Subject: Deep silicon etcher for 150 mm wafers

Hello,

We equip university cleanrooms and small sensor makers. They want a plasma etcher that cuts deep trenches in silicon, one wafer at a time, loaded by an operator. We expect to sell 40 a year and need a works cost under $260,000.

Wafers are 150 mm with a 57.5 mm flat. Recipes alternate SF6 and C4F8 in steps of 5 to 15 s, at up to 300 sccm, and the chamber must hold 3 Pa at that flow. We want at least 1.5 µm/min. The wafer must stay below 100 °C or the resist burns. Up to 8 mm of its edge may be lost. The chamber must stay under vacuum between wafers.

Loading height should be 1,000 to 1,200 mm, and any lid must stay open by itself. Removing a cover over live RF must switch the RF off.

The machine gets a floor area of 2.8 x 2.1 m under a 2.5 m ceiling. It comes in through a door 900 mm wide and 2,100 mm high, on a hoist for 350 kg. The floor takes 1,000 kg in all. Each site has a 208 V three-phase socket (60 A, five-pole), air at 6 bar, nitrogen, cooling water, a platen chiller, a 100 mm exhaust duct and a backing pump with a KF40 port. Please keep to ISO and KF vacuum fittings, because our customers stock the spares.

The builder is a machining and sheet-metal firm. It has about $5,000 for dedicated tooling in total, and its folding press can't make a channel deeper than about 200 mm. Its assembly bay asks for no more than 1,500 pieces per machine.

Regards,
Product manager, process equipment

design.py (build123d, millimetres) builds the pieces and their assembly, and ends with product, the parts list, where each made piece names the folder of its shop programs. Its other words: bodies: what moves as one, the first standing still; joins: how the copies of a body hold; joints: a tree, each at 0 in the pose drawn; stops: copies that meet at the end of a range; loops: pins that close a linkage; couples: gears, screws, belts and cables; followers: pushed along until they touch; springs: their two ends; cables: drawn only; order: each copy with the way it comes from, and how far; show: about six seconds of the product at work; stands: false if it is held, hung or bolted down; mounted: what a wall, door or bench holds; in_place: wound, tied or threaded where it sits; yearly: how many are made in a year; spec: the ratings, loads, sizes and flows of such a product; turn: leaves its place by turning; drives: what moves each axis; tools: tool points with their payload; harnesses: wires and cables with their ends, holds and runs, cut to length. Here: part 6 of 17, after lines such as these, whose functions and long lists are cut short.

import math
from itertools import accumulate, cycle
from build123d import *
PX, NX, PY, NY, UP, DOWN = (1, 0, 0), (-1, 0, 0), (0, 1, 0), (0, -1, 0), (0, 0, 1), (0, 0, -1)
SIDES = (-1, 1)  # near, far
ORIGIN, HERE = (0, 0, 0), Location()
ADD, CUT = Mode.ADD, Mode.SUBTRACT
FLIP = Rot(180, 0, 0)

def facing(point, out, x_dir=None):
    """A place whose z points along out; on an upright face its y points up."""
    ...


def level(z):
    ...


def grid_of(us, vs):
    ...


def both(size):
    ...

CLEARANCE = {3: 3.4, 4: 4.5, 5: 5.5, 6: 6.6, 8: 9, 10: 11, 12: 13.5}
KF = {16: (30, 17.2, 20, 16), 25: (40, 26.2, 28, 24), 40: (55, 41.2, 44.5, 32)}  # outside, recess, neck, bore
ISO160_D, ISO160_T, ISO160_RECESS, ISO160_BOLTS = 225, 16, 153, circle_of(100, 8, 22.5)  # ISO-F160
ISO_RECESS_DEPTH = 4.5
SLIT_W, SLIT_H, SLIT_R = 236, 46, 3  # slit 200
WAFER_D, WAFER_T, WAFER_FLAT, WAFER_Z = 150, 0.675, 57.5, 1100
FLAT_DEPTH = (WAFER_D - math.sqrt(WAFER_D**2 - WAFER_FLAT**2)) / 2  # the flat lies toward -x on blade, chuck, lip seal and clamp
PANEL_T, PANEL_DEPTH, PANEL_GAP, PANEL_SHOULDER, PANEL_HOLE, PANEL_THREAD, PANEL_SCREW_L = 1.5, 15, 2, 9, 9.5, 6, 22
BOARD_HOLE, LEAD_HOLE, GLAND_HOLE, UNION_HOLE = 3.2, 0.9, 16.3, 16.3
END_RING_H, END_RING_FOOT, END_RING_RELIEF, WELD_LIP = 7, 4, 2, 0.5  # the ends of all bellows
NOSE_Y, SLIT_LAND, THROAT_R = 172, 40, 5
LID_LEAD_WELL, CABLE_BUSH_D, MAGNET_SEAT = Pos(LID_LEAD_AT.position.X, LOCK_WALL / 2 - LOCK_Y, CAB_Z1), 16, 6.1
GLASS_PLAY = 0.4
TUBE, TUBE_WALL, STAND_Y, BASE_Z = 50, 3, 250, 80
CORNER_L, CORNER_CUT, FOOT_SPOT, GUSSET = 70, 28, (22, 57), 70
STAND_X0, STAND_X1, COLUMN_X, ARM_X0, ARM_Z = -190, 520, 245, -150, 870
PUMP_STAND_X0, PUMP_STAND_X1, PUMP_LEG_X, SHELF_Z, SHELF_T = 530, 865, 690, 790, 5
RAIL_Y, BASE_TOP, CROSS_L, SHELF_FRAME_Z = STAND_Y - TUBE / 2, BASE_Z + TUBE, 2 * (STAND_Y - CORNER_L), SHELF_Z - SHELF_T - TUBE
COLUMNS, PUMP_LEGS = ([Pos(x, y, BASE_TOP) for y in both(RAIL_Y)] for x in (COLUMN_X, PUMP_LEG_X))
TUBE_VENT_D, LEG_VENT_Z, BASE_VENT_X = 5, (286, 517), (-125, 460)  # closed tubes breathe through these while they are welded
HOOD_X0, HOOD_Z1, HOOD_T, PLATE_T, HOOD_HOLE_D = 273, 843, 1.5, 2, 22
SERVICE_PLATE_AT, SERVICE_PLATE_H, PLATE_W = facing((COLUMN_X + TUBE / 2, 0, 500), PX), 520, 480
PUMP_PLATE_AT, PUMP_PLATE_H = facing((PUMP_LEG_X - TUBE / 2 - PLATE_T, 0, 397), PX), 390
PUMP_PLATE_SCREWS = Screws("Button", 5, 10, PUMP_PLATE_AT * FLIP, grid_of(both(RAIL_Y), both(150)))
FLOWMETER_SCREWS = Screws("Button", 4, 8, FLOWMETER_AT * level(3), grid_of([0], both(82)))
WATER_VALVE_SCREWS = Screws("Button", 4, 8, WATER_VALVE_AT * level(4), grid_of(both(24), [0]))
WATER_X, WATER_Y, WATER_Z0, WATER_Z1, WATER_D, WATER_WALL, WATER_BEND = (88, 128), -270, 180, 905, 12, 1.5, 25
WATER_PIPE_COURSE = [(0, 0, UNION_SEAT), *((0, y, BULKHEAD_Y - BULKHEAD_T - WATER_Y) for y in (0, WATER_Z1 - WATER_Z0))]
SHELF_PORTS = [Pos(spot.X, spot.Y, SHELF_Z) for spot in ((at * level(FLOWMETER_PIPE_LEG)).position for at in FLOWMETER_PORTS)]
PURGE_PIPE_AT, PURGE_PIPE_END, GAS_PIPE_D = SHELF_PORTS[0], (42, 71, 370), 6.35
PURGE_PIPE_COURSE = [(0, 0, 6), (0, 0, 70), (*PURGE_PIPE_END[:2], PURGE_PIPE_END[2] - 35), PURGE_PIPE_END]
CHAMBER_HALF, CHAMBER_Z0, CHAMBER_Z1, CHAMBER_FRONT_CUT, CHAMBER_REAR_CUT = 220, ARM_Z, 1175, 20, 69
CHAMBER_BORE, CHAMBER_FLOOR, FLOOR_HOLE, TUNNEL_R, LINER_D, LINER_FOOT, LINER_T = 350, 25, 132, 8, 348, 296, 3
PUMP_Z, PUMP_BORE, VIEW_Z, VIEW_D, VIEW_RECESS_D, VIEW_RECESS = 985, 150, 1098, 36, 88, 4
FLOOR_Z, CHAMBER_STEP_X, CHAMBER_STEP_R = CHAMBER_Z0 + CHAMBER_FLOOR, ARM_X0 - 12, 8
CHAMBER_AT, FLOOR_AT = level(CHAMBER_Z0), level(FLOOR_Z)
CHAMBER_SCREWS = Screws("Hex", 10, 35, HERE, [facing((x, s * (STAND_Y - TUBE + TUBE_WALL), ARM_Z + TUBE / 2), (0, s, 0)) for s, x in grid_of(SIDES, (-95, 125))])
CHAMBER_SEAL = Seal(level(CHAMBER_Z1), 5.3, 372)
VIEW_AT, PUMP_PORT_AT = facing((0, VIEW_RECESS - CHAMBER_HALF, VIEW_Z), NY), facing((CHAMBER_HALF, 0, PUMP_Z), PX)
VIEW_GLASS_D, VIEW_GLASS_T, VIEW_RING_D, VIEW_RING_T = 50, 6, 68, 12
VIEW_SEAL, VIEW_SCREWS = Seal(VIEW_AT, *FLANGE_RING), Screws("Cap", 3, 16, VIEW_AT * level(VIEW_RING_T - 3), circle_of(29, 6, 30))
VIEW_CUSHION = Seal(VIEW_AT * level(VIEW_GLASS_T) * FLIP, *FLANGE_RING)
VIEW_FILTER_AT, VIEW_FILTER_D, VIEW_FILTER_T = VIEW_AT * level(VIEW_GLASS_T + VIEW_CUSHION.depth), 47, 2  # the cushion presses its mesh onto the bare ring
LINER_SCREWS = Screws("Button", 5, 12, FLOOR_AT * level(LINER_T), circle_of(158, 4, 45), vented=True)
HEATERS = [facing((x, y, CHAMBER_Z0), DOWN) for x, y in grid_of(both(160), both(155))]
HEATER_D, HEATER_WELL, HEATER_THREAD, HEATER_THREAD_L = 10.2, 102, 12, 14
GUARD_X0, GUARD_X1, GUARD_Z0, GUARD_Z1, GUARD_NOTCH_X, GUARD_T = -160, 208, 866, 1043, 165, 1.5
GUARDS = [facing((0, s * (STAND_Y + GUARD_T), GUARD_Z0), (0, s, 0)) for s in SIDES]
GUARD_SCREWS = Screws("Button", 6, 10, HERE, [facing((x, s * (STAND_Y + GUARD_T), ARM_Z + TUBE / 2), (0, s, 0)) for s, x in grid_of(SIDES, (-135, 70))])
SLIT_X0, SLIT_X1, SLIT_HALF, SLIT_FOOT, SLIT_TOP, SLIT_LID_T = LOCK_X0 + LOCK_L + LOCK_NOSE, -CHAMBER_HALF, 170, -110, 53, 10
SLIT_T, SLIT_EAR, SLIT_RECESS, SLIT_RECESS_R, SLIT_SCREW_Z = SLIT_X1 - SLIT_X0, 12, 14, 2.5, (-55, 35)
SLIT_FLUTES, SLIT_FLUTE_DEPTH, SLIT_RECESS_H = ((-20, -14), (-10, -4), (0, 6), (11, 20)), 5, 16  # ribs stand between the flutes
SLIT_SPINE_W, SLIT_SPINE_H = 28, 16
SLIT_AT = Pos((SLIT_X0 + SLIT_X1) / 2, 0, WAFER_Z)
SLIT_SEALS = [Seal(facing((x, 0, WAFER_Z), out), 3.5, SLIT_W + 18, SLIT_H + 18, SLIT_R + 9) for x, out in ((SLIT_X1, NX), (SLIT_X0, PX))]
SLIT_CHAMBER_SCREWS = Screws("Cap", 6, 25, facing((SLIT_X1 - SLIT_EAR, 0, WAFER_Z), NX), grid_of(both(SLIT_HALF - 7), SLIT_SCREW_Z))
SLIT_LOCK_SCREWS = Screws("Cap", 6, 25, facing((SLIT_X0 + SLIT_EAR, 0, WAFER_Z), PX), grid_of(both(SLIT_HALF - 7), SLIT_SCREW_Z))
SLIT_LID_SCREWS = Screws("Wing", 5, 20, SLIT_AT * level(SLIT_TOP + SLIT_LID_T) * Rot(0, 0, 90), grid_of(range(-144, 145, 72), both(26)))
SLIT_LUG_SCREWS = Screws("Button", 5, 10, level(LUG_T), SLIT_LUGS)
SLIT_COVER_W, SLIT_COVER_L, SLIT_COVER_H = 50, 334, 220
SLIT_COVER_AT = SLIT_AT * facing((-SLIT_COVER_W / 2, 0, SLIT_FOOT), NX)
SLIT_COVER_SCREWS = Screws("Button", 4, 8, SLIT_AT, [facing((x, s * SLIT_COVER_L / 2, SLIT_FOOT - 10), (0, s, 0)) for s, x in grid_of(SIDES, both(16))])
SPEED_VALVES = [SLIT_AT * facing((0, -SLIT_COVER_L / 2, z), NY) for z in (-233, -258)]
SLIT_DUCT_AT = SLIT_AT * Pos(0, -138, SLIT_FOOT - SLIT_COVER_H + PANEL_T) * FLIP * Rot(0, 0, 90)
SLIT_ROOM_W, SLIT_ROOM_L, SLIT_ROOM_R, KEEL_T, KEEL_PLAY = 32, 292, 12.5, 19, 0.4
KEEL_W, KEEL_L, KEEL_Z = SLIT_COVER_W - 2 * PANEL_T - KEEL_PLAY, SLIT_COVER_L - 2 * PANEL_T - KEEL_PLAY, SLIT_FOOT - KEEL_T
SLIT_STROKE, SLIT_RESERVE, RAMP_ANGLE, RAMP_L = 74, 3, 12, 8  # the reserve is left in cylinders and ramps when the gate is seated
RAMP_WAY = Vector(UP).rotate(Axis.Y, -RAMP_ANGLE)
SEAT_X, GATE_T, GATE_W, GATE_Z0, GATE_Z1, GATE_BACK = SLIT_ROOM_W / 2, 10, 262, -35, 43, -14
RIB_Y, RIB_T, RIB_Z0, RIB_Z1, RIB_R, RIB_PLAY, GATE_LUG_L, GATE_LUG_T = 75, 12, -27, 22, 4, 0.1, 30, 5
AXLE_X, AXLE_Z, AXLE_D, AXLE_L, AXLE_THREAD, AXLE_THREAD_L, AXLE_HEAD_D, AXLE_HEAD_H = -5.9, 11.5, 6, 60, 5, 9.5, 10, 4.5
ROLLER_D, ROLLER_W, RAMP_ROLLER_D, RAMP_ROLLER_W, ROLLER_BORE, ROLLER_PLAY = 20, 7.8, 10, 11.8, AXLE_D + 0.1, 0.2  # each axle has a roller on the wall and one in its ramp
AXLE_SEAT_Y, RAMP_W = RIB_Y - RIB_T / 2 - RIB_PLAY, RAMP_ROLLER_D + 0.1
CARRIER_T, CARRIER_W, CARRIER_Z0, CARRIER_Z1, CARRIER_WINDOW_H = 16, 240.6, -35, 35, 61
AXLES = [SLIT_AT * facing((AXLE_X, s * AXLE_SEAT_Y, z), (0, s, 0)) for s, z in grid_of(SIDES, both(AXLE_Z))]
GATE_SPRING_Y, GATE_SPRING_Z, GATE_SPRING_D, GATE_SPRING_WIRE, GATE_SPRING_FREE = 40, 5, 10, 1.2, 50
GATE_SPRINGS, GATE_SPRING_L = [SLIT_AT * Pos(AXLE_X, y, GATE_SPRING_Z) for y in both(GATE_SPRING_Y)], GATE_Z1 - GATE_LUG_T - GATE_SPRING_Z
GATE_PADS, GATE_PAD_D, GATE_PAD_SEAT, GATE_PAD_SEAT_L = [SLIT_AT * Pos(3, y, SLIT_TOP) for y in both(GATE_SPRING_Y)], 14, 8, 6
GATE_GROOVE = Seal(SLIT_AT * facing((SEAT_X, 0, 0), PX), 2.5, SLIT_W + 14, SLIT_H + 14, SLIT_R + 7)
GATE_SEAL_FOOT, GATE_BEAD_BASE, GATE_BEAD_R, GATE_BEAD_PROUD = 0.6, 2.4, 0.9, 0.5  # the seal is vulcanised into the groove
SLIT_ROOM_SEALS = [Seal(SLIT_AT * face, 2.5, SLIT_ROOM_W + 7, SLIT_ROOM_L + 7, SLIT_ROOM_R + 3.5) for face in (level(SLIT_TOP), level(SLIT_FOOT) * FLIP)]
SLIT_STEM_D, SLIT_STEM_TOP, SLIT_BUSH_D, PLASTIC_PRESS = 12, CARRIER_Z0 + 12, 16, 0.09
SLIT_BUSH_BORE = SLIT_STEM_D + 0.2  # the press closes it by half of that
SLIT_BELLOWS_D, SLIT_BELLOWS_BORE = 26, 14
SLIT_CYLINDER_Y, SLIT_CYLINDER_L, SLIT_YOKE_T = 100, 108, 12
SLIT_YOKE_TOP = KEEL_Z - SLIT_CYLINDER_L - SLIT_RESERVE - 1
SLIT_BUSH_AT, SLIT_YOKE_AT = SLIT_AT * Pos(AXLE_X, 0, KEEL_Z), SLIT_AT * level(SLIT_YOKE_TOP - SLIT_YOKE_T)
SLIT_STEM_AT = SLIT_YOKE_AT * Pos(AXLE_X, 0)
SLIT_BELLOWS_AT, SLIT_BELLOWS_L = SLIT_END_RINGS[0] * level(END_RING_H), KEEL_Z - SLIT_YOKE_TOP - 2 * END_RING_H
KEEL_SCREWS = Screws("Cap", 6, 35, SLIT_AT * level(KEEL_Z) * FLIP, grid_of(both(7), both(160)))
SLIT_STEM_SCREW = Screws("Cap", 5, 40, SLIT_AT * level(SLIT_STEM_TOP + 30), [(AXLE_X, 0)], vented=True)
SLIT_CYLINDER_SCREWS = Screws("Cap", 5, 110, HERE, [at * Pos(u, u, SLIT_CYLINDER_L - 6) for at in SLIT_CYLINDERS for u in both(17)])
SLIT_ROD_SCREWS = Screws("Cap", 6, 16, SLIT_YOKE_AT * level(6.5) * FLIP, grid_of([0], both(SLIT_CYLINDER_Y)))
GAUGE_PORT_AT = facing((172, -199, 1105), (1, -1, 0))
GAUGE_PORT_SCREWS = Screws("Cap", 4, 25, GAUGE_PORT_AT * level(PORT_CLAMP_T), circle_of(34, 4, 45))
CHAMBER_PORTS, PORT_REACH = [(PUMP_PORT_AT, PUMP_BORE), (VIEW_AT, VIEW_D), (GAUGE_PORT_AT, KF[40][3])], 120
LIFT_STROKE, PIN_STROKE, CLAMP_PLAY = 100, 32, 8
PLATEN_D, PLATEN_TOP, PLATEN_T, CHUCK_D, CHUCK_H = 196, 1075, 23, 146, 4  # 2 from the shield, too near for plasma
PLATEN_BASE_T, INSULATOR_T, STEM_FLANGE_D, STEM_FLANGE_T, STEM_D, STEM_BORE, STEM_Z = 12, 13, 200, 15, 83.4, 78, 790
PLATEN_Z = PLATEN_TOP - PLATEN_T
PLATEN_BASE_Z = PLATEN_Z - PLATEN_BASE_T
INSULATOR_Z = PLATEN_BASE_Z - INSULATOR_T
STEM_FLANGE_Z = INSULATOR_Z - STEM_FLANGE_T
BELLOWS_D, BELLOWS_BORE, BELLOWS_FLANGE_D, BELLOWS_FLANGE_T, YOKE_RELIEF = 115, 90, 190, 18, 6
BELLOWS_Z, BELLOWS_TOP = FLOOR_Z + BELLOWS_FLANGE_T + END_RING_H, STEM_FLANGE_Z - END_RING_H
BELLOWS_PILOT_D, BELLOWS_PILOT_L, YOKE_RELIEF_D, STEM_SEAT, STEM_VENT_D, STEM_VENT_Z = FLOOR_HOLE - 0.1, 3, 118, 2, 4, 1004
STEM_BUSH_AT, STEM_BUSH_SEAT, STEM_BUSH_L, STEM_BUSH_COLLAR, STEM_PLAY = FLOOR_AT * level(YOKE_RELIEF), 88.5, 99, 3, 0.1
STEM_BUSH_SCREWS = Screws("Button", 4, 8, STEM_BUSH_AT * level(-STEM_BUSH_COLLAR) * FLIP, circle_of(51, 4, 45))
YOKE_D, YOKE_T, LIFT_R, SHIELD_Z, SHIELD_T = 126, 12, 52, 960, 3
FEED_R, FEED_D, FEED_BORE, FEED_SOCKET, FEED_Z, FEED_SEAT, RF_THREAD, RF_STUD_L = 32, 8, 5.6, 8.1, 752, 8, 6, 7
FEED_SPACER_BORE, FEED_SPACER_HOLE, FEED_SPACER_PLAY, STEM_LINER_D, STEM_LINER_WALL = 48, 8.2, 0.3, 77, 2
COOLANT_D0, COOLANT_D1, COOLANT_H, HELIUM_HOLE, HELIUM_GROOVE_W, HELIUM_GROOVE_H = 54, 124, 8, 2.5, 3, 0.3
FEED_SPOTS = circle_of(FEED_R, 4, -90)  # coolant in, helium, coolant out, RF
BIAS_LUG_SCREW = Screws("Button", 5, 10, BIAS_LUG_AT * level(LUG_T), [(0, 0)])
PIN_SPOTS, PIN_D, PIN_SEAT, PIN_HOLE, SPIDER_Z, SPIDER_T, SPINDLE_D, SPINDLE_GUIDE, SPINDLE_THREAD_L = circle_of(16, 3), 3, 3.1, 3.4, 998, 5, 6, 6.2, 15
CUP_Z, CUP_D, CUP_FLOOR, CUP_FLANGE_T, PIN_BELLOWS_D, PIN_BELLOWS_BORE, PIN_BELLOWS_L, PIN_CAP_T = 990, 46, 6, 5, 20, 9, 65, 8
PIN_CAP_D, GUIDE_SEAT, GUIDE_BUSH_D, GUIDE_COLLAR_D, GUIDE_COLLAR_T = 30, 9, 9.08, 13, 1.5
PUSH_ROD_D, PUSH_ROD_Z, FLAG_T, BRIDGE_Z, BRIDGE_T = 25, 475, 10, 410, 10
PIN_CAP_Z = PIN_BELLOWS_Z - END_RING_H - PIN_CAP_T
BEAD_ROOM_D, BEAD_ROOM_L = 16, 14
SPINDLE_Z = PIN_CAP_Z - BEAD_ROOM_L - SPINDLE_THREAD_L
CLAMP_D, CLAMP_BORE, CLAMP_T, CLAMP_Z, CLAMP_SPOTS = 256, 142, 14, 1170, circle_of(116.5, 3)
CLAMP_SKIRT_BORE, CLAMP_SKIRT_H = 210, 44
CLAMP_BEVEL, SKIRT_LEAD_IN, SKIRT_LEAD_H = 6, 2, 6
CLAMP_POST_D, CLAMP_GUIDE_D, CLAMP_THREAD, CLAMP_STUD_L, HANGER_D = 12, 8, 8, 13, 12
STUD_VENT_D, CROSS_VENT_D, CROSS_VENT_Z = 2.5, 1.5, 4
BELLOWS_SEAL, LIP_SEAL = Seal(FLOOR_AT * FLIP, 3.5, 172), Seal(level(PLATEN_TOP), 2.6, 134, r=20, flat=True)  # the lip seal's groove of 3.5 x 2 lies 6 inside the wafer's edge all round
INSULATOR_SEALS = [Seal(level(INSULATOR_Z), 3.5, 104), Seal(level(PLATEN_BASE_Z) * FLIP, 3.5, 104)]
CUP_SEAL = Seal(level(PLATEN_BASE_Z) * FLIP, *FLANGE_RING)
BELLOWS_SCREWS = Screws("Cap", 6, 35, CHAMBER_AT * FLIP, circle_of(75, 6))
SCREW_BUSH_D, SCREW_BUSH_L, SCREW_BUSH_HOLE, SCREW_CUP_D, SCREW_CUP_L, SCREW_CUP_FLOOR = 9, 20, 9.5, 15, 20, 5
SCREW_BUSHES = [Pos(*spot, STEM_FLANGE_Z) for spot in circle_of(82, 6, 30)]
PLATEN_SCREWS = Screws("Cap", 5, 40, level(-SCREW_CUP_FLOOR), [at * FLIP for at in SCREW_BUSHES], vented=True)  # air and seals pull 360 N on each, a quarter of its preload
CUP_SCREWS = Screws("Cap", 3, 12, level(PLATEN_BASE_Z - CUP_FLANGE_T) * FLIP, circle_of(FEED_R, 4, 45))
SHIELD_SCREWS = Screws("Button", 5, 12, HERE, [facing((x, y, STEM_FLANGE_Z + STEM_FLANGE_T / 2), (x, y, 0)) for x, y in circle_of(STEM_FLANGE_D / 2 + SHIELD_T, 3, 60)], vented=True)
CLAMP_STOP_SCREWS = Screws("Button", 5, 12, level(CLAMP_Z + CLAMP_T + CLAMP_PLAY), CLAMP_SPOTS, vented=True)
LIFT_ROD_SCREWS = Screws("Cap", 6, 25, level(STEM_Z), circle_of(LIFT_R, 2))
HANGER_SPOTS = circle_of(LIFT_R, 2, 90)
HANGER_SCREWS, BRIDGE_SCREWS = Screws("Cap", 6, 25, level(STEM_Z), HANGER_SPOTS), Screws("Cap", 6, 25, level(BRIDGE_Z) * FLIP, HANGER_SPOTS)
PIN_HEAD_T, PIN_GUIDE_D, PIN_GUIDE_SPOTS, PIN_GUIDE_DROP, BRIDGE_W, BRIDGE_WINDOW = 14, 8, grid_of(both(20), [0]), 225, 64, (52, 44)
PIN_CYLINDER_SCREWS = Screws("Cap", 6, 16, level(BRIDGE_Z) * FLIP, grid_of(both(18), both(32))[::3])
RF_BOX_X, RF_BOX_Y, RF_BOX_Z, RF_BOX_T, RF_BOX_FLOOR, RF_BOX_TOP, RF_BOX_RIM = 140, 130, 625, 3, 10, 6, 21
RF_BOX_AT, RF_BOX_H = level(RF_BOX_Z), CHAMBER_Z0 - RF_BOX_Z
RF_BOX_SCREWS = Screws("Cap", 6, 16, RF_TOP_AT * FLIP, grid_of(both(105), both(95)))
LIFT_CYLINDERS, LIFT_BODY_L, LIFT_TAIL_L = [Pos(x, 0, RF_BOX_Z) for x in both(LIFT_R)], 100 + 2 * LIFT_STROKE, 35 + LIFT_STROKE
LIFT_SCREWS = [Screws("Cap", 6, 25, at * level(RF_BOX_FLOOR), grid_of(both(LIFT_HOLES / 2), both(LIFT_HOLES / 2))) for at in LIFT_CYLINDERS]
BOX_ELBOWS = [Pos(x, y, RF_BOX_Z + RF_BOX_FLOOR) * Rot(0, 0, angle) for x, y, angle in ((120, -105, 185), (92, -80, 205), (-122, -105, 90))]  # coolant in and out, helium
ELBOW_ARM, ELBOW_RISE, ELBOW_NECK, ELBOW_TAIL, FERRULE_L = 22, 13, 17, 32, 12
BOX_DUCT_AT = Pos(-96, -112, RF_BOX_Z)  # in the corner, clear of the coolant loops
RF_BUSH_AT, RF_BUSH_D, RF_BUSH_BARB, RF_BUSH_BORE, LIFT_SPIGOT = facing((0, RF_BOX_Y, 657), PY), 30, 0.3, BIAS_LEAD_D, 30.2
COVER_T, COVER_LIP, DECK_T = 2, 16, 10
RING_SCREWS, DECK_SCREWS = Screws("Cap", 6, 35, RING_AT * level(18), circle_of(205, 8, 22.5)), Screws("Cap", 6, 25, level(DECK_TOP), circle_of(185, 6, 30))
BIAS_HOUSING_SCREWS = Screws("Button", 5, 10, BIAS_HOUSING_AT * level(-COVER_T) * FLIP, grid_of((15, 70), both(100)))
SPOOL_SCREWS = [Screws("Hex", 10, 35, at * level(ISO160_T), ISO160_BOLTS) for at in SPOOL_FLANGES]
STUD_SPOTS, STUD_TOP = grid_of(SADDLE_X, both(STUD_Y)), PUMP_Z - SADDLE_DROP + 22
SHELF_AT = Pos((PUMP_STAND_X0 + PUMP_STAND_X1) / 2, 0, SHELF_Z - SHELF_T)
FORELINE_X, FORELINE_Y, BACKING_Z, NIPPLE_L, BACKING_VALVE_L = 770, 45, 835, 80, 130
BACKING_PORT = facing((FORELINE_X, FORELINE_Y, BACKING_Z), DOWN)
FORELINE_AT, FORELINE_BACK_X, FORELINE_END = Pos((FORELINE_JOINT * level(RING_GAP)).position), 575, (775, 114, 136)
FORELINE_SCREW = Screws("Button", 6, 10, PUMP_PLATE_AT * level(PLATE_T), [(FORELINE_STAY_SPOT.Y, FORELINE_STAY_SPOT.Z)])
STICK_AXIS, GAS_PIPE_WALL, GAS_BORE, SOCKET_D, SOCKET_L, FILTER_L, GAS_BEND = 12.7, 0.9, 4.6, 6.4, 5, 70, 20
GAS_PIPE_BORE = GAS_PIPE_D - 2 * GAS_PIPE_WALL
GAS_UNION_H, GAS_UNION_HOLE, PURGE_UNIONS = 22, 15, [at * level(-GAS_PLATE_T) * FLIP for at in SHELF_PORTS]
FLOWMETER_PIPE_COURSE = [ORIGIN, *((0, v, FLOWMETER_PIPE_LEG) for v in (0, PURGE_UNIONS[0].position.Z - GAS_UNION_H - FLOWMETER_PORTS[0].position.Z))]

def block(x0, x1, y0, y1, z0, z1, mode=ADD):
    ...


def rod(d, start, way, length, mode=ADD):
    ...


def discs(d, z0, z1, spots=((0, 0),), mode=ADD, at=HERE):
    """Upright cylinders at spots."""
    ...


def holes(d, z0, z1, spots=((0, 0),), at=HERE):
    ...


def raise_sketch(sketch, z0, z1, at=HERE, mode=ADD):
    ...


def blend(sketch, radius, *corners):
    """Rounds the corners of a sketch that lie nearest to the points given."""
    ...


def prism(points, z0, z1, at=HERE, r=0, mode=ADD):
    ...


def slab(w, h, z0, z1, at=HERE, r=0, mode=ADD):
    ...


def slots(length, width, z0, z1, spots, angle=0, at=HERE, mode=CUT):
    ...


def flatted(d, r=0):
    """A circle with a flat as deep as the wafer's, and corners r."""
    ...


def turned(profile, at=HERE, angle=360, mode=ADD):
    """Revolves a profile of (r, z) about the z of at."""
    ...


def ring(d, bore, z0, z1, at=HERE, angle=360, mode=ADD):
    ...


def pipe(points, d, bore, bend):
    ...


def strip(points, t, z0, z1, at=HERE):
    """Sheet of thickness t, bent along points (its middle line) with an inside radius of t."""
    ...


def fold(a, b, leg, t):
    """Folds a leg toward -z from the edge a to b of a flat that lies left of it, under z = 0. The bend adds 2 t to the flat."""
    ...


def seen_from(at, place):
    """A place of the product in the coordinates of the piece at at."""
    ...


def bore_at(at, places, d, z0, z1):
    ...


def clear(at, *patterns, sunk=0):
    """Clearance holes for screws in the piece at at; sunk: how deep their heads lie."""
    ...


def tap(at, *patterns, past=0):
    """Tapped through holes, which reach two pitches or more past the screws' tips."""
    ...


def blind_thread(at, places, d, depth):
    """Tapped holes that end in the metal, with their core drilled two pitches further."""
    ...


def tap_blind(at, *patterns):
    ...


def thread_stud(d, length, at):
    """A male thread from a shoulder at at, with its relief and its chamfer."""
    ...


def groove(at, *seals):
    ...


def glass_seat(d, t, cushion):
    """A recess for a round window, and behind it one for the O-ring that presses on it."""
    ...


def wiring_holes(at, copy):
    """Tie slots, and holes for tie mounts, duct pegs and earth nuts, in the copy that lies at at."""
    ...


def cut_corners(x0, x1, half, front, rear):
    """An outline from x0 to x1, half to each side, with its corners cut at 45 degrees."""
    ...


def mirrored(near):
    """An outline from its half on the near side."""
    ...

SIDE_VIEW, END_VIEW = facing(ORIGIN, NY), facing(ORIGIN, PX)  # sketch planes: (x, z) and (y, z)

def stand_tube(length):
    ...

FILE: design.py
def make_water_pipe():
    with BuildPart() as water_pipe:
        pipe(WATER_PIPE_COURSE, WATER_D, WATER_D - 2 * WATER_WALL, WATER_BEND)
    return water_pipe.part


def make_pipe_stay():
    with BuildPart() as stay:
        slab(96, 34, 0, 2, Pos(-20, 0), 2)
        holes(UNION_HOLE, 0, 2, [(0, 0), (WATER_X[0] - WATER_X[1], 0)])
    return stay.part


def make_pump_rail():
    with BuildPart() as rail:
        stand_tube(PUMP_STAND_X1 - PUMP_STAND_X0 - 2 * TUBE)
    return rail.part


def make_pump_leg():
    with BuildPart() as leg:
        stand_tube(SHELF_FRAME_Z - BASE_TOP)
        tap(PUMP_LEGS[0], PUMP_PLATE_SCREWS)
        for z in LEG_VENT_Z:
            rod(TUBE_VENT_D, (0, 0, z - BASE_TOP), PX, TUBE, CUT)
        wiring_holes(PUMP_LEGS[1], "Pump leg-2")
    return leg.part


def make_pump_shelf():
    with BuildPart() as shelf:
        prism(cut_corners(*both((PUMP_STAND_X1 - PUMP_STAND_X0) / 2), STAND_Y, CORNER_CUT, CORNER_CUT), 0, SHELF_T)
        bore_at(SHELF_AT, [Pos(*spot) for spot in STUD_SPOTS], CLEARANCE[12], 0, SHELF_Z)
        bore_at(SHELF_AT, [BACKING_PORT], 62, 0, NIPPLE_L)
        bore_at(SHELF_AT, SHELF_PORTS, GAS_UNION_HOLE, -SHELF_T, 0)
        tap(SHELF_AT, WATER_VALVE_SCREWS)
        holes(TUBE_VENT_D, 0, SHELF_T, grid_of([40], both(RAIL_Y)))
        wiring_holes(SHELF_AT, "Pump shelf-1")
    return shelf.part


def make_pump_plate():
    with BuildPart() as plate:
        slab(PLATE_W, PUMP_PLATE_H, 0, PLATE_T, r=3)
        holes(60, 0, PLATE_T, [(FORELINE_Y, FORELINE_AT.position.Z - PUMP_PLATE_AT.position.Z)])
        slots(20, 5, 0, PLATE_T, grid_of((-165, -135, -80, -50), [165]))  # cable ties
        holes(7, 0, PLATE_T, [(-158, 110), (23, 0), (-78, -70)])
        clear(PUMP_PLATE_AT, PUMP_PLATE_SCREWS, FORELINE_SCREW)
        tap(PUMP_PLATE_AT, FLOWMETER_SCREWS)
        wiring_holes(PUMP_PLATE_AT, "Pump plate-1")
    return plate.part


def make_purge_pipe():
    with BuildPart() as purge_pipe:
        pipe(PURGE_PIPE_COURSE, GAS_PIPE_D, GAS_PIPE_BORE, GAS_BEND)
    return purge_pipe.part


def make_flowmeter_pipe():
    with BuildPart() as tube:
        pipe(FLOWMETER_PIPE_COURSE, GAS_PIPE_D, GAS_PIPE_BORE, GAS_BEND)
    return tube.part


# ======== Chamber


def chamber_ports(at):
    """The openings that chamber and liner share."""
    slab(SLIT_W, SLIT_H, -CHAMBER_HALF, 0, seen_from(at, SLIT_SEALS[0].at), TUNNEL_R, CUT)
    for port, d in CHAMBER_PORTS:
        bore_at(at, [port], d, -PORT_REACH, 0)


def make_chamber():
    high = CHAMBER_Z1 - CHAMBER_Z0
    with BuildPart() as chamber:
        prism(cut_corners(*both(CHAMBER_HALF), CHAMBER_HALF, CHAMBER_FRONT_CUT, CHAMBER_REAR_CUT), 0, high)
        holes(CHAMBER_BORE, CHAMBER_FLOOR, high)
        holes(FLOOR_HOLE, 0, CHAMBER_FLOOR)
        for y in both(RAIL_Y):  # it sits on the stand's arms
            slab(2 * CHAMBER_HALF, 2 * TUBE, y - TUBE / 2, y + TUBE / 2, Pos(CHAMBER_STEP_X + CHAMBER_HALF, 0) * SIDE_VIEW, CHAMBER_STEP_R, CUT)
        chamber_ports(CHAMBER_AT)
        slab(SLIT_W, SLIT_H, -SLIT_LAND, 0, seen_from(CHAMBER_AT, SLIT_SEALS[0].at), SLIT_R, CUT)  # slit 200
        bore_at(CHAMBER_AT, [PUMP_PORT_AT], ISO160_RECESS, -ISO_RECESS_DEPTH, 0)  # ISO-F160
        bore_at(CHAMBER_AT, [VIEW_AT], VIEW_RECESS_D, 0, VIEW_RECESS)
        bore_at(CHAMBER_AT, HEATERS, HEATER_D, -HEATER_WELL, 0)
        bore_at(CHAMBER_AT, HEATERS, HEATER_THREAD, -HEATER_THREAD_L, 0)
        bore_at(CHAMBER_AT, [GAUGE_PORT_AT], KF[40][1], -2.5, 0)  # KF40
        groove(CHAMBER_AT, CHAMBER_SEAL, SLIT_SEALS[0], VIEW_SEAL)
        blind_thread(CHAMBER_AT, [FLOOR_AT * Pos(*spot) for spot in CLAMP_SPOTS], CLAMP_THREAD, CLAMP_STUD_L + 2)
        tap_blind(CHAMBER_AT, CHAMBER_SCREWS, RING_SCREWS, SPOOL_SCREWS[0], VIEW_SCREWS, GAUGE_PORT_SCREWS, SLIT_CHAMBER_SCREWS, LINER_SCREWS, RF_BOX_SCREWS)
        clear(CHAMBER_AT, BELLOWS_SCREWS)
    return chamber.part


def make_liner():
    with BuildPart() as liner:
        ring(LINER_D, LINER_D - 2 * LINER_T, 0, CHAMBER_Z1 - FLOOR_Z - 1)
        ring(LINER_D, LINER_FOOT, 0, LINER_T)
        chamber_ports(FLOOR_AT)
        clear(FLOOR_AT, LINER_SCREWS)
    return liner.part


def make_viewport_glass():
    with BuildPart() as glass:
        discs(VIEW_GLASS_D, 0, VIEW_GLASS_T)
    return glass.part


def make_viewport_ring():
    with BuildPart() as retainer:
        ring(VIEW_RING_D, VIEW_D, 0, VIEW_RING_T)
        chamfer(retainer.edges().filter_by(GeomType.CIRCLE).group_by(Axis.Z)[-1], 1)
        glass_seat(VIEW_GLASS_D, VIEW_GLASS_T, VIEW_CUSHION)
        bore_at(VIEW_AT, [VIEW_FILTER_AT], VIEW_FILTER_D + GLASS_PLAY, 0, VIEW_FILTER_T)
        clear(VIEW_AT, VIEW_SCREWS, sunk=VIEW_RING_T)
    return retainer.part

def make_near_guard():
    high, deep, t = GUARD_Z1 - GUARD_Z0, STAND_Y + GUARD_T - CHAMBER_HALF - 0.5, GUARD_T
    from_above = facing(ORIGIN, PY, PX)
    with BuildPart() as guard:
        strip([(GUARD_X0 - deep + t, deep - t / 2), (GUARD_X0, t / 2), (GUARD_X1, t / 2)], t, 0, high - 2 * t, from_above)
        fold((GUARD_X1, high - 2 * t), (GUARD_X0 + t, high - 2 * t), deep, t)
        prism([(GUARD_X0 + t, 2 * t), (GUARD_X0 + t, deep), (GUARD_X0 - deep + 3 * t, deep)], high - t, high, from_above)
        block(GUARD_NOTCH_X, GUARD_X1, 0, ARM_Z + TUBE + 2 - GUARD_Z0, -t, 0, CUT)
        clear(GUARDS[0], GUARD_SCREWS)
    return guard.part


def make_far_guard():
    near = make_near_guard()
    with BuildPart() as guard:
        mirror(near, Plane.YZ)
    return guard.part


# ======== Slit valve


def make_slit_housing():
    with BuildPart() as housing:
        slab(SLIT_T, 2 * SLIT_HALF, SLIT_FOOT, SLIT_TOP)
        slab(SLIT_ROOM_W, SLIT_ROOM_L, SLIT_FOOT, SLIT_TOP, r=SLIT_ROOM_R, mode=CUT)
        slab(SLIT_W, SLIT_H, *both(SLIT_T / 2), END_VIEW, SLIT_R, CUT)  # slit 200
        for s in SIDES:
            for x0, x1 in SLIT_FLUTES:
                block(x0, x1, s * SLIT_HALF - SLIT_FLUTE_DEPTH, s * SLIT_HALF + SLIT_FLUTE_DEPTH, SLIT_FOOT, SLIT_TOP, CUT)
            for z in SLIT_SCREW_Z:  # room for the screws into chamber and lock
                slab(SLIT_T - 2 * SLIT_EAR, SLIT_RECESS_H, -SLIT_RECESS, 0, facing((0, s * SLIT_HALF, z), (0, s, 0)), SLIT_RECESS_R, CUT)
        groove(SLIT_AT, *SLIT_ROOM_SEALS)
        clear(SLIT_AT, SLIT_CHAMBER_SCREWS, SLIT_LOCK_SCREWS)
        tap_blind(SLIT_AT, SLIT_LID_SCREWS, KEEL_SCREWS)
    return housing.part


def make_slit_keel():
    with BuildPart() as keel:  # closes the housing from below and carries the whole drive
        slab(KEEL_W, KEEL_L, KEEL_Z, SLIT_FOOT, r=3)
        holes(SLIT_BUSH_D, KEEL_Z, SLIT_FOOT, [(AXLE_X, 0)])
        clear(SLIT_AT, KEEL_SCREWS)
        tap_blind(SLIT_AT, SLIT_CYLINDER_SCREWS, SLIT_COVER_SCREWS)
    return keel.part


def make_slit_lid():
    with BuildPart() as lid:
        slab(SLIT_T - 1, 2 * (SLIT_HALF - SLIT_RECESS), SLIT_TOP, SLIT_TOP + SLIT_LID_T, r=4)
        slab(SLIT_SPINE_W, 2 * (SLIT_HALF - SLIT_RECESS), SLIT_TOP, SLIT_TOP + SLIT_SPINE_H)
        tap_blind(SLIT_AT, SLIT_LUG_SCREWS)
        bore_at(SLIT_AT, GATE_PADS, GATE_PAD_SEAT, 0, GATE_PAD_SEAT_L + 1)
        clear(SLIT_AT, SLIT_LID_SCREWS)
    return lid.part


def make_gate_pad():
    with BuildPart() as pad:
        discs(GATE_PAD_SEAT + PLASTIC_PRESS, 0, GATE_PAD_SEAT_L)
        chamfer(pad.edges().sort_by(Axis.Z)[-1], 0.5)
        discs(GATE_PAD_D, GATE_Z1 - SLIT_TOP, 0)
        holes(STUD_VENT_D, GATE_Z1 - SLIT_TOP, GATE_PAD_SEAT_L)  # vents its seat
    return pad.part


def ramp_ends(z):
    """The centres (x, z) of the two ends of the ramp in which the axle at z runs."""
    return [(AXLE_X + run * RAMP_WAY.X, z + run * RAMP_WAY.Z) for run in (SLIT_RESERVE, -RAMP_L)]


def make_slit_gate():
    with BuildPart() as gate:
        block(SEAT_X - GATE_T, SEAT_X, *both(GATE_W / 2), GATE_Z0, GATE_Z1)
        for s in SIDES:
            slab(RIB_T, RIB_Z1 - RIB_Z0, GATE_BACK, SEAT_X, Pos(0, s * RIB_Y, (RIB_Z0 + RIB_Z1) / 2) * END_VIEW, RIB_R)
            slab(GATE_LUG_L, GATE_LUG_T, GATE_BACK, SEAT_X, Pos(0, s * GATE_SPRING_Y, GATE_Z1 - GATE_LUG_T / 2) * END_VIEW)  # between spring and pad
        with BuildSketch() as ramps:
            for z in both(AXLE_Z):
                SlotArc(Edge.make_line(*ramp_ends(z)), RAMP_W)
        raise_sketch(ramps.sketch, *both(GATE_W / 2), SIDE_VIEW, CUT)
        groove(SLIT_AT, GATE_GROOVE)
    return gate.part


def make_gate_carrier():
    with BuildPart() as carrier:
        slab(CARRIER_T, CARRIER_W, CARRIER_Z0, CARRIER_Z1, Pos(AXLE_X, 0))
        for y in both(RIB_Y):
            slab(RIB_T + 2 * RIB_PLAY, CARRIER_WINDOW_H, *both(SEAT_X), Pos(0, y) * END_VIEW, RIB_R, CUT)
        bore_at(SLIT_AT, AXLES, AXLE_D, 0, AXLE_L)
        blind_thread(SLIT_AT, AXLES, AXLE_THREAD, AXLE_THREAD_L + 2)
        bore_at(SLIT_AT, GATE_SPRINGS, GATE_SPRING_D + 1, 0, GATE_SPRING_L)
        holes(SLIT_STEM_D, CARRIER_Z0, SLIT_STEM_TOP, [(AXLE_X, 0)])
        clear(SLIT_AT, SLIT_STEM_SCREW, sunk=CARRIER_Z1 - CARRIER_Z0)
    return carrier.part


def make_gate_seal():
    x, floor, crown = GATE_GROOVE.w / 2, -GATE_GROOVE.depth, GATE_BEAD_PROUD - GATE_BEAD_R
    flank = [(GATE_BEAD_R, crown), (GATE_BEAD_BASE / 2, floor + GATE_SEAL_FOOT), (GATE_GROOVE.width / 2, floor + GATE_SEAL_FOOT), (GATE_GROOVE.width / 2, floor)]
    with BuildPart() as seal:
        with BuildSketch(Plane.XZ) as section:
            with BuildLine():
                Polyline(*((x + u, z) for u, z in flank), *((x - u, z) for u, z in reversed(flank)))
                ThreePointArc((x - GATE_BEAD_R, crown), (x, GATE_BEAD_PROUD), (x + GATE_BEAD_R, crown))
            make_face()
        with BuildSketch() as course:
            RectangleRounded(GATE_GROOVE.w, GATE_GROOVE.h, GATE_GROOVE.r)
        sweep(section.sketch, course.wire())
    return seal.part


def make_gate_roller():
    with BuildPart() as roller:
        ring(ROLLER_D, ROLLER_BORE, 0, ROLLER_W)
    return roller.part


def make_ramp_roller():
    with BuildPart() as roller:
        ring(RAMP_ROLLER_D, ROLLER_BORE, 0, RAMP_ROLLER_W)
    return roller.part


def make_gate_spring():
    with BuildPart() as spring:
        ring(GATE_SPRING_D, GATE_SPRING_D - 2 * GATE_SPRING_WIRE, 0, GATE_SPRING_L)
    return spring.part


def make_slit_stem():
    with BuildPart() as stem:
        discs(SLIT_STEM_D, 0, SLIT_STEM_TOP - SLIT_YOKE_TOP + SLIT_YOKE_T)
        chamfer(stem.edges().sort_by(Axis.Z)[-1], 0.5)
        tap_blind(SLIT_STEM_AT, SLIT_STEM_SCREW)
    return stem.part


def make_slit_bush():
    with BuildPart() as bush:
        discs(SLIT_BUSH_D + PLASTIC_PRESS, 0, KEEL_T)
        chamfer(bush.edges().sort_by(Axis.Z)[-1], 0.5)
        holes(SLIT_BUSH_BORE, 0, KEEL_T)
    return bush.part


def make_slit_bellows():
    with BuildPart() as bellows:  # edge-welded; drawn as the room that its folds fill
        ring(SLIT_BELLOWS_D, SLIT_BELLOWS_BORE, 0, SLIT_BELLOWS_L)
    return bellows.part


def make_slit_end_ring():
    with BuildPart() as end:
        end_ring(SLIT_BELLOWS_D, SLIT_BELLOWS_BORE)
    return end.part


def make_slit_yoke():
    half, end = 12, SLIT_CYLINDER_Y + 12
    with BuildPart() as yoke:
        prism(mirrored([(-21, -30), (-half, -75), (-half, -end), (half, -end)]), 0, SLIT_YOKE_T, r=6)
        holes(SLIT_STEM_D, 0, SLIT_YOKE_T, [(AXLE_X, 0)])
        clear(SLIT_YOKE_AT, SLIT_ROD_SCREWS, sunk=SLIT_YOKE_T)
    return yoke.part


def make_slit_cover():
    u, v = SLIT_COVER_L / 2 - 2 * PANEL_T, 2 * PANEL_T - SLIT_COVER_H
    corners = [(-u, 0), (-u, v), (u, v), (u, 0)]
    with BuildPart() as cover:
        prism(corners, -PANEL_T, 0)
        for a, b in zip(corners, corners[1:]):
            fold(a, b, SLIT_COVER_W - PANEL_T, PANEL_T)
        bore_at(SLIT_COVER_AT, SPEED_VALVES, 12.3, -PANEL_T, 0)
        bore_at(SLIT_COVER_AT, [SLIT_DUCT_AT], CABLE_BUSH_D, 0, PANEL_T)
        clear(SLIT_COVER_AT, SLIT_COVER_SCREWS)
    return cover.part


def make_slit_cover_back():
    with BuildPart() as back:
        block(*both(SLIT_COVER_L / 2), -SLIT_COVER_H, 0, 0, PANEL_T)
    return back.part


# ======== Lower electrode


def make_platen():
    island = 14  # the helium passes through it
    with BuildPart() as platen:
        discs(PLATEN_D, 0, PLATEN_T - CHUCK_H)
        raise_sketch(flatted(CHUCK_D), 0, PLATEN_T)  # wafer chuck 150
        with BuildSketch() as channel:  # coolant, both ways round
            Circle(COOLANT_D1 / 2)
            Circle(COOLANT_D0 / 2, mode=CUT)
            with Locations((FEED_R / 2, 0)):
                SlotCenterToCenter(FEED_R, island, mode=CUT)
            blend(channel, 5.5, *grid_of([COOLANT_D0 / 2 - 1], both(island / 2)))
        extrude(amount=COOLANT_H, mode=CUT)
        holes(HELIUM_HOLE, 0, PLATEN_T, FEED_SPOTS[1:2])
        ring(2 * FEED_R + HELIUM_GROOVE_W, 2 * FEED_R - HELIUM_GROOVE_W, PLATEN_T - HELIUM_GROOVE_H, PLATEN_T, mode=CUT)
        holes(PIN_HOLE, 0, PLATEN_T, PIN_SPOTS)
        groove(level(PLATEN_Z), LIP_SEAL)
    return platen.part


def make_platen_base():
    at = level(PLATEN_BASE_Z)
    with BuildPart() as base:
        discs(PLATEN_D, 0, PLATEN_BASE_T)
        holes(FEED_SOCKET, 0, FEED_SEAT, FEED_SPOTS[:3])
        holes(FEED_BORE, 0, PLATEN_BASE_T, FEED_SPOTS[:3])
        blind_thread(HERE, [Pos(*FEED_SPOTS[3]) * FLIP], RF_THREAD, FEED_SEAT)
        holes(PIN_HOLE, 0, PLATEN_BASE_T, PIN_SPOTS)
        groove(at, INSULATOR_SEALS[1], CUP_SEAL)
        tap_blind(at, PLATEN_SCREWS, CUP_SCREWS)
    return base.part


def make_feed_tube():
    with BuildPart() as tube:
        ring(FEED_D, FEED_BORE, 0, PLATEN_BASE_Z + FEED_SEAT - FEED_Z)
    return tube.part


def make_rf_rod():
    with BuildPart() as rf_rod:
        discs(FEED_D, 0, PLATEN_BASE_Z - FEED_Z)
        thread_stud(RF_THREAD, RF_STUD_L, level(PLATEN_BASE_Z - FEED_Z))
        tap_blind(Pos(*FEED_SPOTS[3], FEED_Z), BIAS_LUG_SCREW)
    return rf_rod.part


def make_insulator():
    with BuildPart() as insulator:
        ring(PLATEN_D, STEM_BORE, 0, INSULATOR_T)
        bore_at(level(INSULATOR_Z), SCREW_BUSHES, SCREW_BUSH_HOLE, 0, STEM_FLANGE_T + INSULATOR_T)
    return insulator.part


def make_screw_bush():
    with BuildPart() as bush:  # keeps a live screw off the stem flange; the head lies too deep in its cup for plasma
        ring(SCREW_BUSH_D, CLEARANCE[PLATEN_SCREWS.d], 0, SCREW_BUSH_L)
        ring(SCREW_CUP_D, CLEARANCE[PLATEN_SCREWS.d], -SCREW_CUP_L, 0)
        holes(SCREW_BUSH_HOLE, -SCREW_CUP_L, -SCREW_CUP_FLOOR)
    return bush.part


def make_feed_spacer():
    foot = FEED_Z + FERRULE_L - STEM_Z
    with BuildPart() as spacer:  # stands on the elbows' nuts, and holds the live feeds off the yoke against the pull of their hoses
        ring(STEM_BORE - FEED_SPACER_PLAY, FEED_SPACER_BORE, foot, 0)
        chamfer(spacer.edges().filter_by(GeomType.CIRCLE).group_by(Axis.Z)[-1].sort_by(SortBy.RADIUS)[-1], 0.5)
        holes(FEED_SPACER_HOLE, foot, 0, FEED_SPOTS)
    return spacer.part


def make_stem_liner():
    with BuildPart() as liner:
        ring(STEM_LINER_D, STEM_LINER_D - 2 * STEM_LINER_WALL, 0, PLATEN_BASE_Z - CUP_FLANGE_T - 1 - STEM_Z)
    return liner.part


def make_stem_flange():
    at = level(STEM_FLANGE_Z)
    with BuildPart() as flange:
        ring(STEM_FLANGE_D, STEM_BORE, 0, STEM_FLANGE_T)
        holes(STEM_D + STEM_PLAY, 0, STEM_SEAT)  # centres it on the stem
        groove(at, INSULATOR_SEALS[0])
        bore_at(at, SCREW_BUSHES, SCREW_BUSH_HOLE, 0, STEM_FLANGE_T)
        tap_blind(at, SHIELD_SCREWS)
    return flange.part


def make_stem():
    with BuildPart() as stem:
        ring(STEM_D, STEM_BORE, 0, STEM_FLANGE_Z + STEM_SEAT - STEM_Z)
        rod(STEM_VENT_D, (-STEM_D / 2, 0, STEM_VENT_Z - STEM_Z), PX, STEM_D, CUT)  # the bellows breathes here, above the bush
    return stem.part


def make_stem_bush():
    with BuildPart() as bush:
        ring(STEM_BUSH_SEAT - 0.05, STEM_D + STEM_PLAY, 0, STEM_BUSH_L)
        chamfer(bush.edges().filter_by(GeomType.CIRCLE).group_by(Axis.Z)[-1], 0.8)
        ring(YOKE_RELIEF_D - 2, STEM_D + STEM_PLAY, -STEM_BUSH_COLLAR, 0)
        clear(STEM_BUSH_AT, STEM_BUSH_SCREWS)
    return bush.part


def make_lift_yoke():
    with BuildPart() as yoke:
        ring(YOKE_D, STEM_BORE, 0, YOKE_T)
        clear(level(STEM_Z - YOKE_T), LIFT_ROD_SCREWS, HANGER_SCREWS)
    return yoke.part


def make_lift_bellows():
    with BuildPart() as bellows:  # edge-welded; drawn as the room that its folds fill
        ring(BELLOWS_D, BELLOWS_BORE, 0, BELLOWS_TOP - BELLOWS_Z)
    return bellows.part


def end_ring(d, bore):
    """A bellows' end: its last diaphragm is laser welded to the lip, and the foot to the flange."""
    ring(d, bore, 0, END_RING_H)
    ring(d, d - 2 * END_RING_RELIEF, END_RING_FOOT, END_RING_H - WELD_LIP, mode=CUT)


def make_lift_end_ring():
    with BuildPart() as end:
        end_ring(BELLOWS_D, BELLOWS_BORE)
    return end.part


def make_bellows_flange():
    with BuildPart() as flange:
        discs(BELLOWS_PILOT_D, -BELLOWS_PILOT_L, 0)  # in the chamber's floor
        chamfer(flange.edges().sort_by(Axis.Z)[0], 0.5)
        ring(BELLOWS_FLANGE_D, STEM_BUSH_SEAT, 0, BELLOWS_FLANGE_T)
        holes(YOKE_RELIEF_D, -BELLOWS_PILOT_L, YOKE_RELIEF)  # takes the bush's collar, and the yoke's screws at the top of the lift
        groove(FLOOR_AT, BELLOWS_SEAL)
        tap_blind(FLOOR_AT, BELLOWS_SCREWS, STEM_BUSH_SCREWS)
    return flange.part


def make_shield():
    with BuildPart() as shield:
        ring(STEM_FLANGE_D + 2 * SHIELD_T, STEM_FLANGE_D + 0.1, 0, PLATEN_TOP - 1 - SHIELD_Z)
        clear(level(SHIELD_Z), SHIELD_SCREWS)
    return shield.part


def make_cover_ring():
    with BuildPart() as cover:
        discs(STEM_FLANGE_D - 1, 0, CHUCK_H - 1)
        raise_sketch(flatted(CHUCK_D + 0.5), 0, CHUCK_H, mode=CUT)
    return cover.part


def make_clamp_ring():
    bore, skirt = CLAMP_BORE / 2, CLAMP_SKIRT_BORE / 2
    flat, back = bore - FLAT_DEPTH, bore + 2 * CLAMP_BEVEL
    with BuildPart() as clamp:
        turned([(bore, 0), (skirt, 0), (skirt, SKIRT_LEAD_H - CLAMP_SKIRT_H), (skirt + SKIRT_LEAD_IN, -CLAMP_SKIRT_H), (CLAMP_D / 2, -CLAMP_SKIRT_H),
                (CLAMP_D / 2, CLAMP_T), (bore + CLAMP_BEVEL, CLAMP_T), (bore, CLAMP_T - CLAMP_BEVEL)])
        prism([(-back, 0), (-flat, 0), (-flat, CLAMP_T - CLAMP_BEVEL), (-flat - CLAMP_BEVEL, CLAMP_T), (-back, CLAMP_T)], *both(WAFER_FLAT), SIDE_VIEW)
        holes(CLAMP_GUIDE_D + 0.5, 0, CLAMP_T, CLAMP_SPOTS)
        holes(CLAMP_POST_D + 1, -CLAMP_SKIRT_H, 0, CLAMP_SPOTS)
    return clamp.part


def make_clamp_post():
    seat = CLAMP_Z - FLOOR_Z
    with BuildPart() as post:
        discs(CLAMP_POST_D, 0, seat)
        discs(CLAMP_GUIDE_D, seat, seat + CLAMP_T + CLAMP_PLAY)
        thread_stud(CLAMP_THREAD, CLAMP_STUD_L, FLIP)
        holes(STUD_VENT_D, -CLAMP_STUD_L, CROSS_VENT_Z + CROSS_VENT_D)  # vents its blind hole in the floor
        rod(CROSS_VENT_D, (0, 0, CROSS_VENT_Z), PX, CLAMP_POST_D, CUT)
        tap_blind(FLOOR_AT * Pos(*CLAMP_SPOTS[0]), CLAMP_STOP_SCREWS)
    return post.part


def make_pin_cup():
    high = PLATEN_BASE_Z - CUP_Z
    with BuildPart() as cup:
        discs(CUP_D, 0, high)
        discs(STEM_BORE - 4, high - CUP_FLANGE_T, high)
        holes(CUP_D - 6, CUP_FLOOR, high)
        holes(GUIDE_SEAT, 0, CUP_FLOOR)
        for k in range(4):
            slots(20, FEED_D + 2, high - CUP_FLANGE_T, high, [(FEED_R + 5, 0)], at=Rot(0, 0, 90 * k))
        clear(level(CUP_Z), CUP_SCREWS)
    return cup.part


def make_pin_spider():
    with BuildPart() as spider:
        ring(CUP_D - 7, SPINDLE_D, 0, SPIDER_T)
        holes(PIN_SEAT, 1, SPIDER_T, PIN_SPOTS)
    return spider.part


def make_pin_spindle():
    with BuildPart() as spindle:  # its lower end is M6
        discs(SPINDLE_D, 0, SPIDER_Z + SPIDER_T - SPINDLE_Z)
        chamfer(spindle.edges().sort_by(Axis.Z)[0], 0.8)
    return spindle.part


def make_lift_pin():
    with BuildPart() as pin:
        discs(PIN_D, 0, PLATEN_TOP - SPIDER_Z - 2)
        chamfer(pin.edges().filter_by(GeomType.CIRCLE), 0.3)
    return pin.part


def make_pin_bellows():
    with BuildPart() as bellows:  # edge-welded; drawn as the room that its folds fill
        ring(PIN_BELLOWS_D, PIN_BELLOWS_BORE, 0, PIN_BELLOWS_L)
    return bellows.part

def make_pin_end_ring():
    with BuildPart() as end:
        end_ring(PIN_BELLOWS_D, PIN_BELLOWS_BORE)
    return end.part


def make_spindle_bush():
    with BuildPart() as bush:
        discs(GUIDE_BUSH_D, 0, CUP_FLOOR)
        chamfer(bush.edges().sort_by(Axis.Z)[0], 0.5)
        discs(GUIDE_COLLAR_D, CUP_FLOOR, CUP_FLOOR + GUIDE_COLLAR_T)
        holes(SPINDLE_GUIDE, 0, CUP_FLOOR + GUIDE_COLLAR_T)
    return bush.part


def make_pin_cap():
    with BuildPart() as cap:
        ring(PIN_CAP_D, SPINDLE_D, 0, PIN_CAP_T)
    return cap.part


def make_push_rod():
    long = PIN_CAP_Z - PUSH_ROD_Z
    with BuildPart() as push_rod:  # keeps the RF off the pin cylinder
        discs(PUSH_ROD_D, 0, long)
        holes(BEAD_ROOM_D, long - BEAD_ROOM_L, long)  # room for the spindle's weld
        blind_thread(HERE, [FLIP, level(long - BEAD_ROOM_L)], SPINDLE_D, SPINDLE_THREAD_L + 3)
    return push_rod.part


def make_hanger():
    with BuildPart() as hanger:
        discs(HANGER_D, 0, STEM_Z - YOKE_T - BRIDGE_Z - BRIDGE_T)
        tap_blind(Pos(*HANGER_SPOTS[0], BRIDGE_Z + BRIDGE_T), HANGER_SCREWS, BRIDGE_SCREWS)
    return hanger.part


def make_pin_bridge():
    with BuildPart() as bridge:
        prism(cut_corners(*both(BRIDGE_W / 2), LIFT_R + 10, 18, 18), 0, BRIDGE_T, r=4)
        slab(*BRIDGE_WINDOW, 0, BRIDGE_T, r=5, mode=CUT)
        clear(level(BRIDGE_Z), BRIDGE_SCREWS, PIN_CYLINDER_SCREWS)
    return bridge.part


# ======== RF box


def rf_box_plate(t):
    slab(2 * (RF_BOX_X - RF_BOX_T), 2 * (RF_BOX_Y - RF_BOX_T), 0, t, r=RF_BOX_T)


def make_rf_box_wall():
    x, y = RF_BOX_X - RF_BOX_T / 2, RF_BOX_Y - RF_BOX_T / 2
    with BuildPart() as wall:
        strip([(-x, RF_BOX_T - RF_BOX_Y), (-x, y), (RF_BOX_X, y)], RF_BOX_T, 0, RF_BOX_H)
        bore_at(RF_BOX_AT, [RF_BUSH_AT], RF_BUSH_D, -RF_BOX_T, 0)
        tap(RF_BOX_AT, BIAS_HOUSING_SCREWS)
        wiring_holes(RF_BOX_AT, "RF box wall-1")
    return wall.part


def make_rf_box_side():
    with BuildPart() as side:  # welded on: the brake can't fold so deep a channel
        block(RF_BOX_X - RF_BOX_T, RF_BOX_X, *both(RF_BOX_Y - RF_BOX_T), 0, RF_BOX_H)
        wiring_holes(RF_BOX_AT, "RF box side-1")
    return side.part


def make_rf_bush():
    r, bore = RF_BUSH_D / 2, RF_BUSH_BORE / 2
    with BuildPart() as bush:  # grips the bias lead and keeps it off the wall
        ring(RF_BUSH_D, RF_BUSH_BORE, -RF_BOX_T, 0)
        turned([(bore, 0), (r + RF_BUSH_BARB, 0), (r + RF_BUSH_BARB, 0.5), (r - RF_BUSH_BARB, COVER_T), (bore, COVER_T)])  # snaps behind the wall
        ring(RF_BUSH_D + 8, RF_BUSH_BORE, -12, -RF_BOX_T)
    return bush.part


def make_rf_box_floor():
    with BuildPart() as floor:
        rf_box_plate(RF_BOX_FLOOR)
        holes(PUSH_ROD_D + 3, 0, RF_BOX_FLOOR)
        holes(14, 0, RF_BOX_FLOOR, HANGER_SPOTS)
        bore_at(RF_BOX_AT, LIFT_CYLINDERS, LIFT_SPIGOT, 0, RF_BOX_FLOOR)
        bore_at(RF_BOX_AT, BOX_ELBOWS, UNION_HOLE, -RF_BOX_FLOOR, 0)
        bore_at(RF_BOX_AT, [BOX_DUCT_AT], CABLE_BUSH_D - 0.1, 0, RF_BOX_FLOOR)
        clear(RF_BOX_AT, *LIFT_SCREWS)
    return floor.part
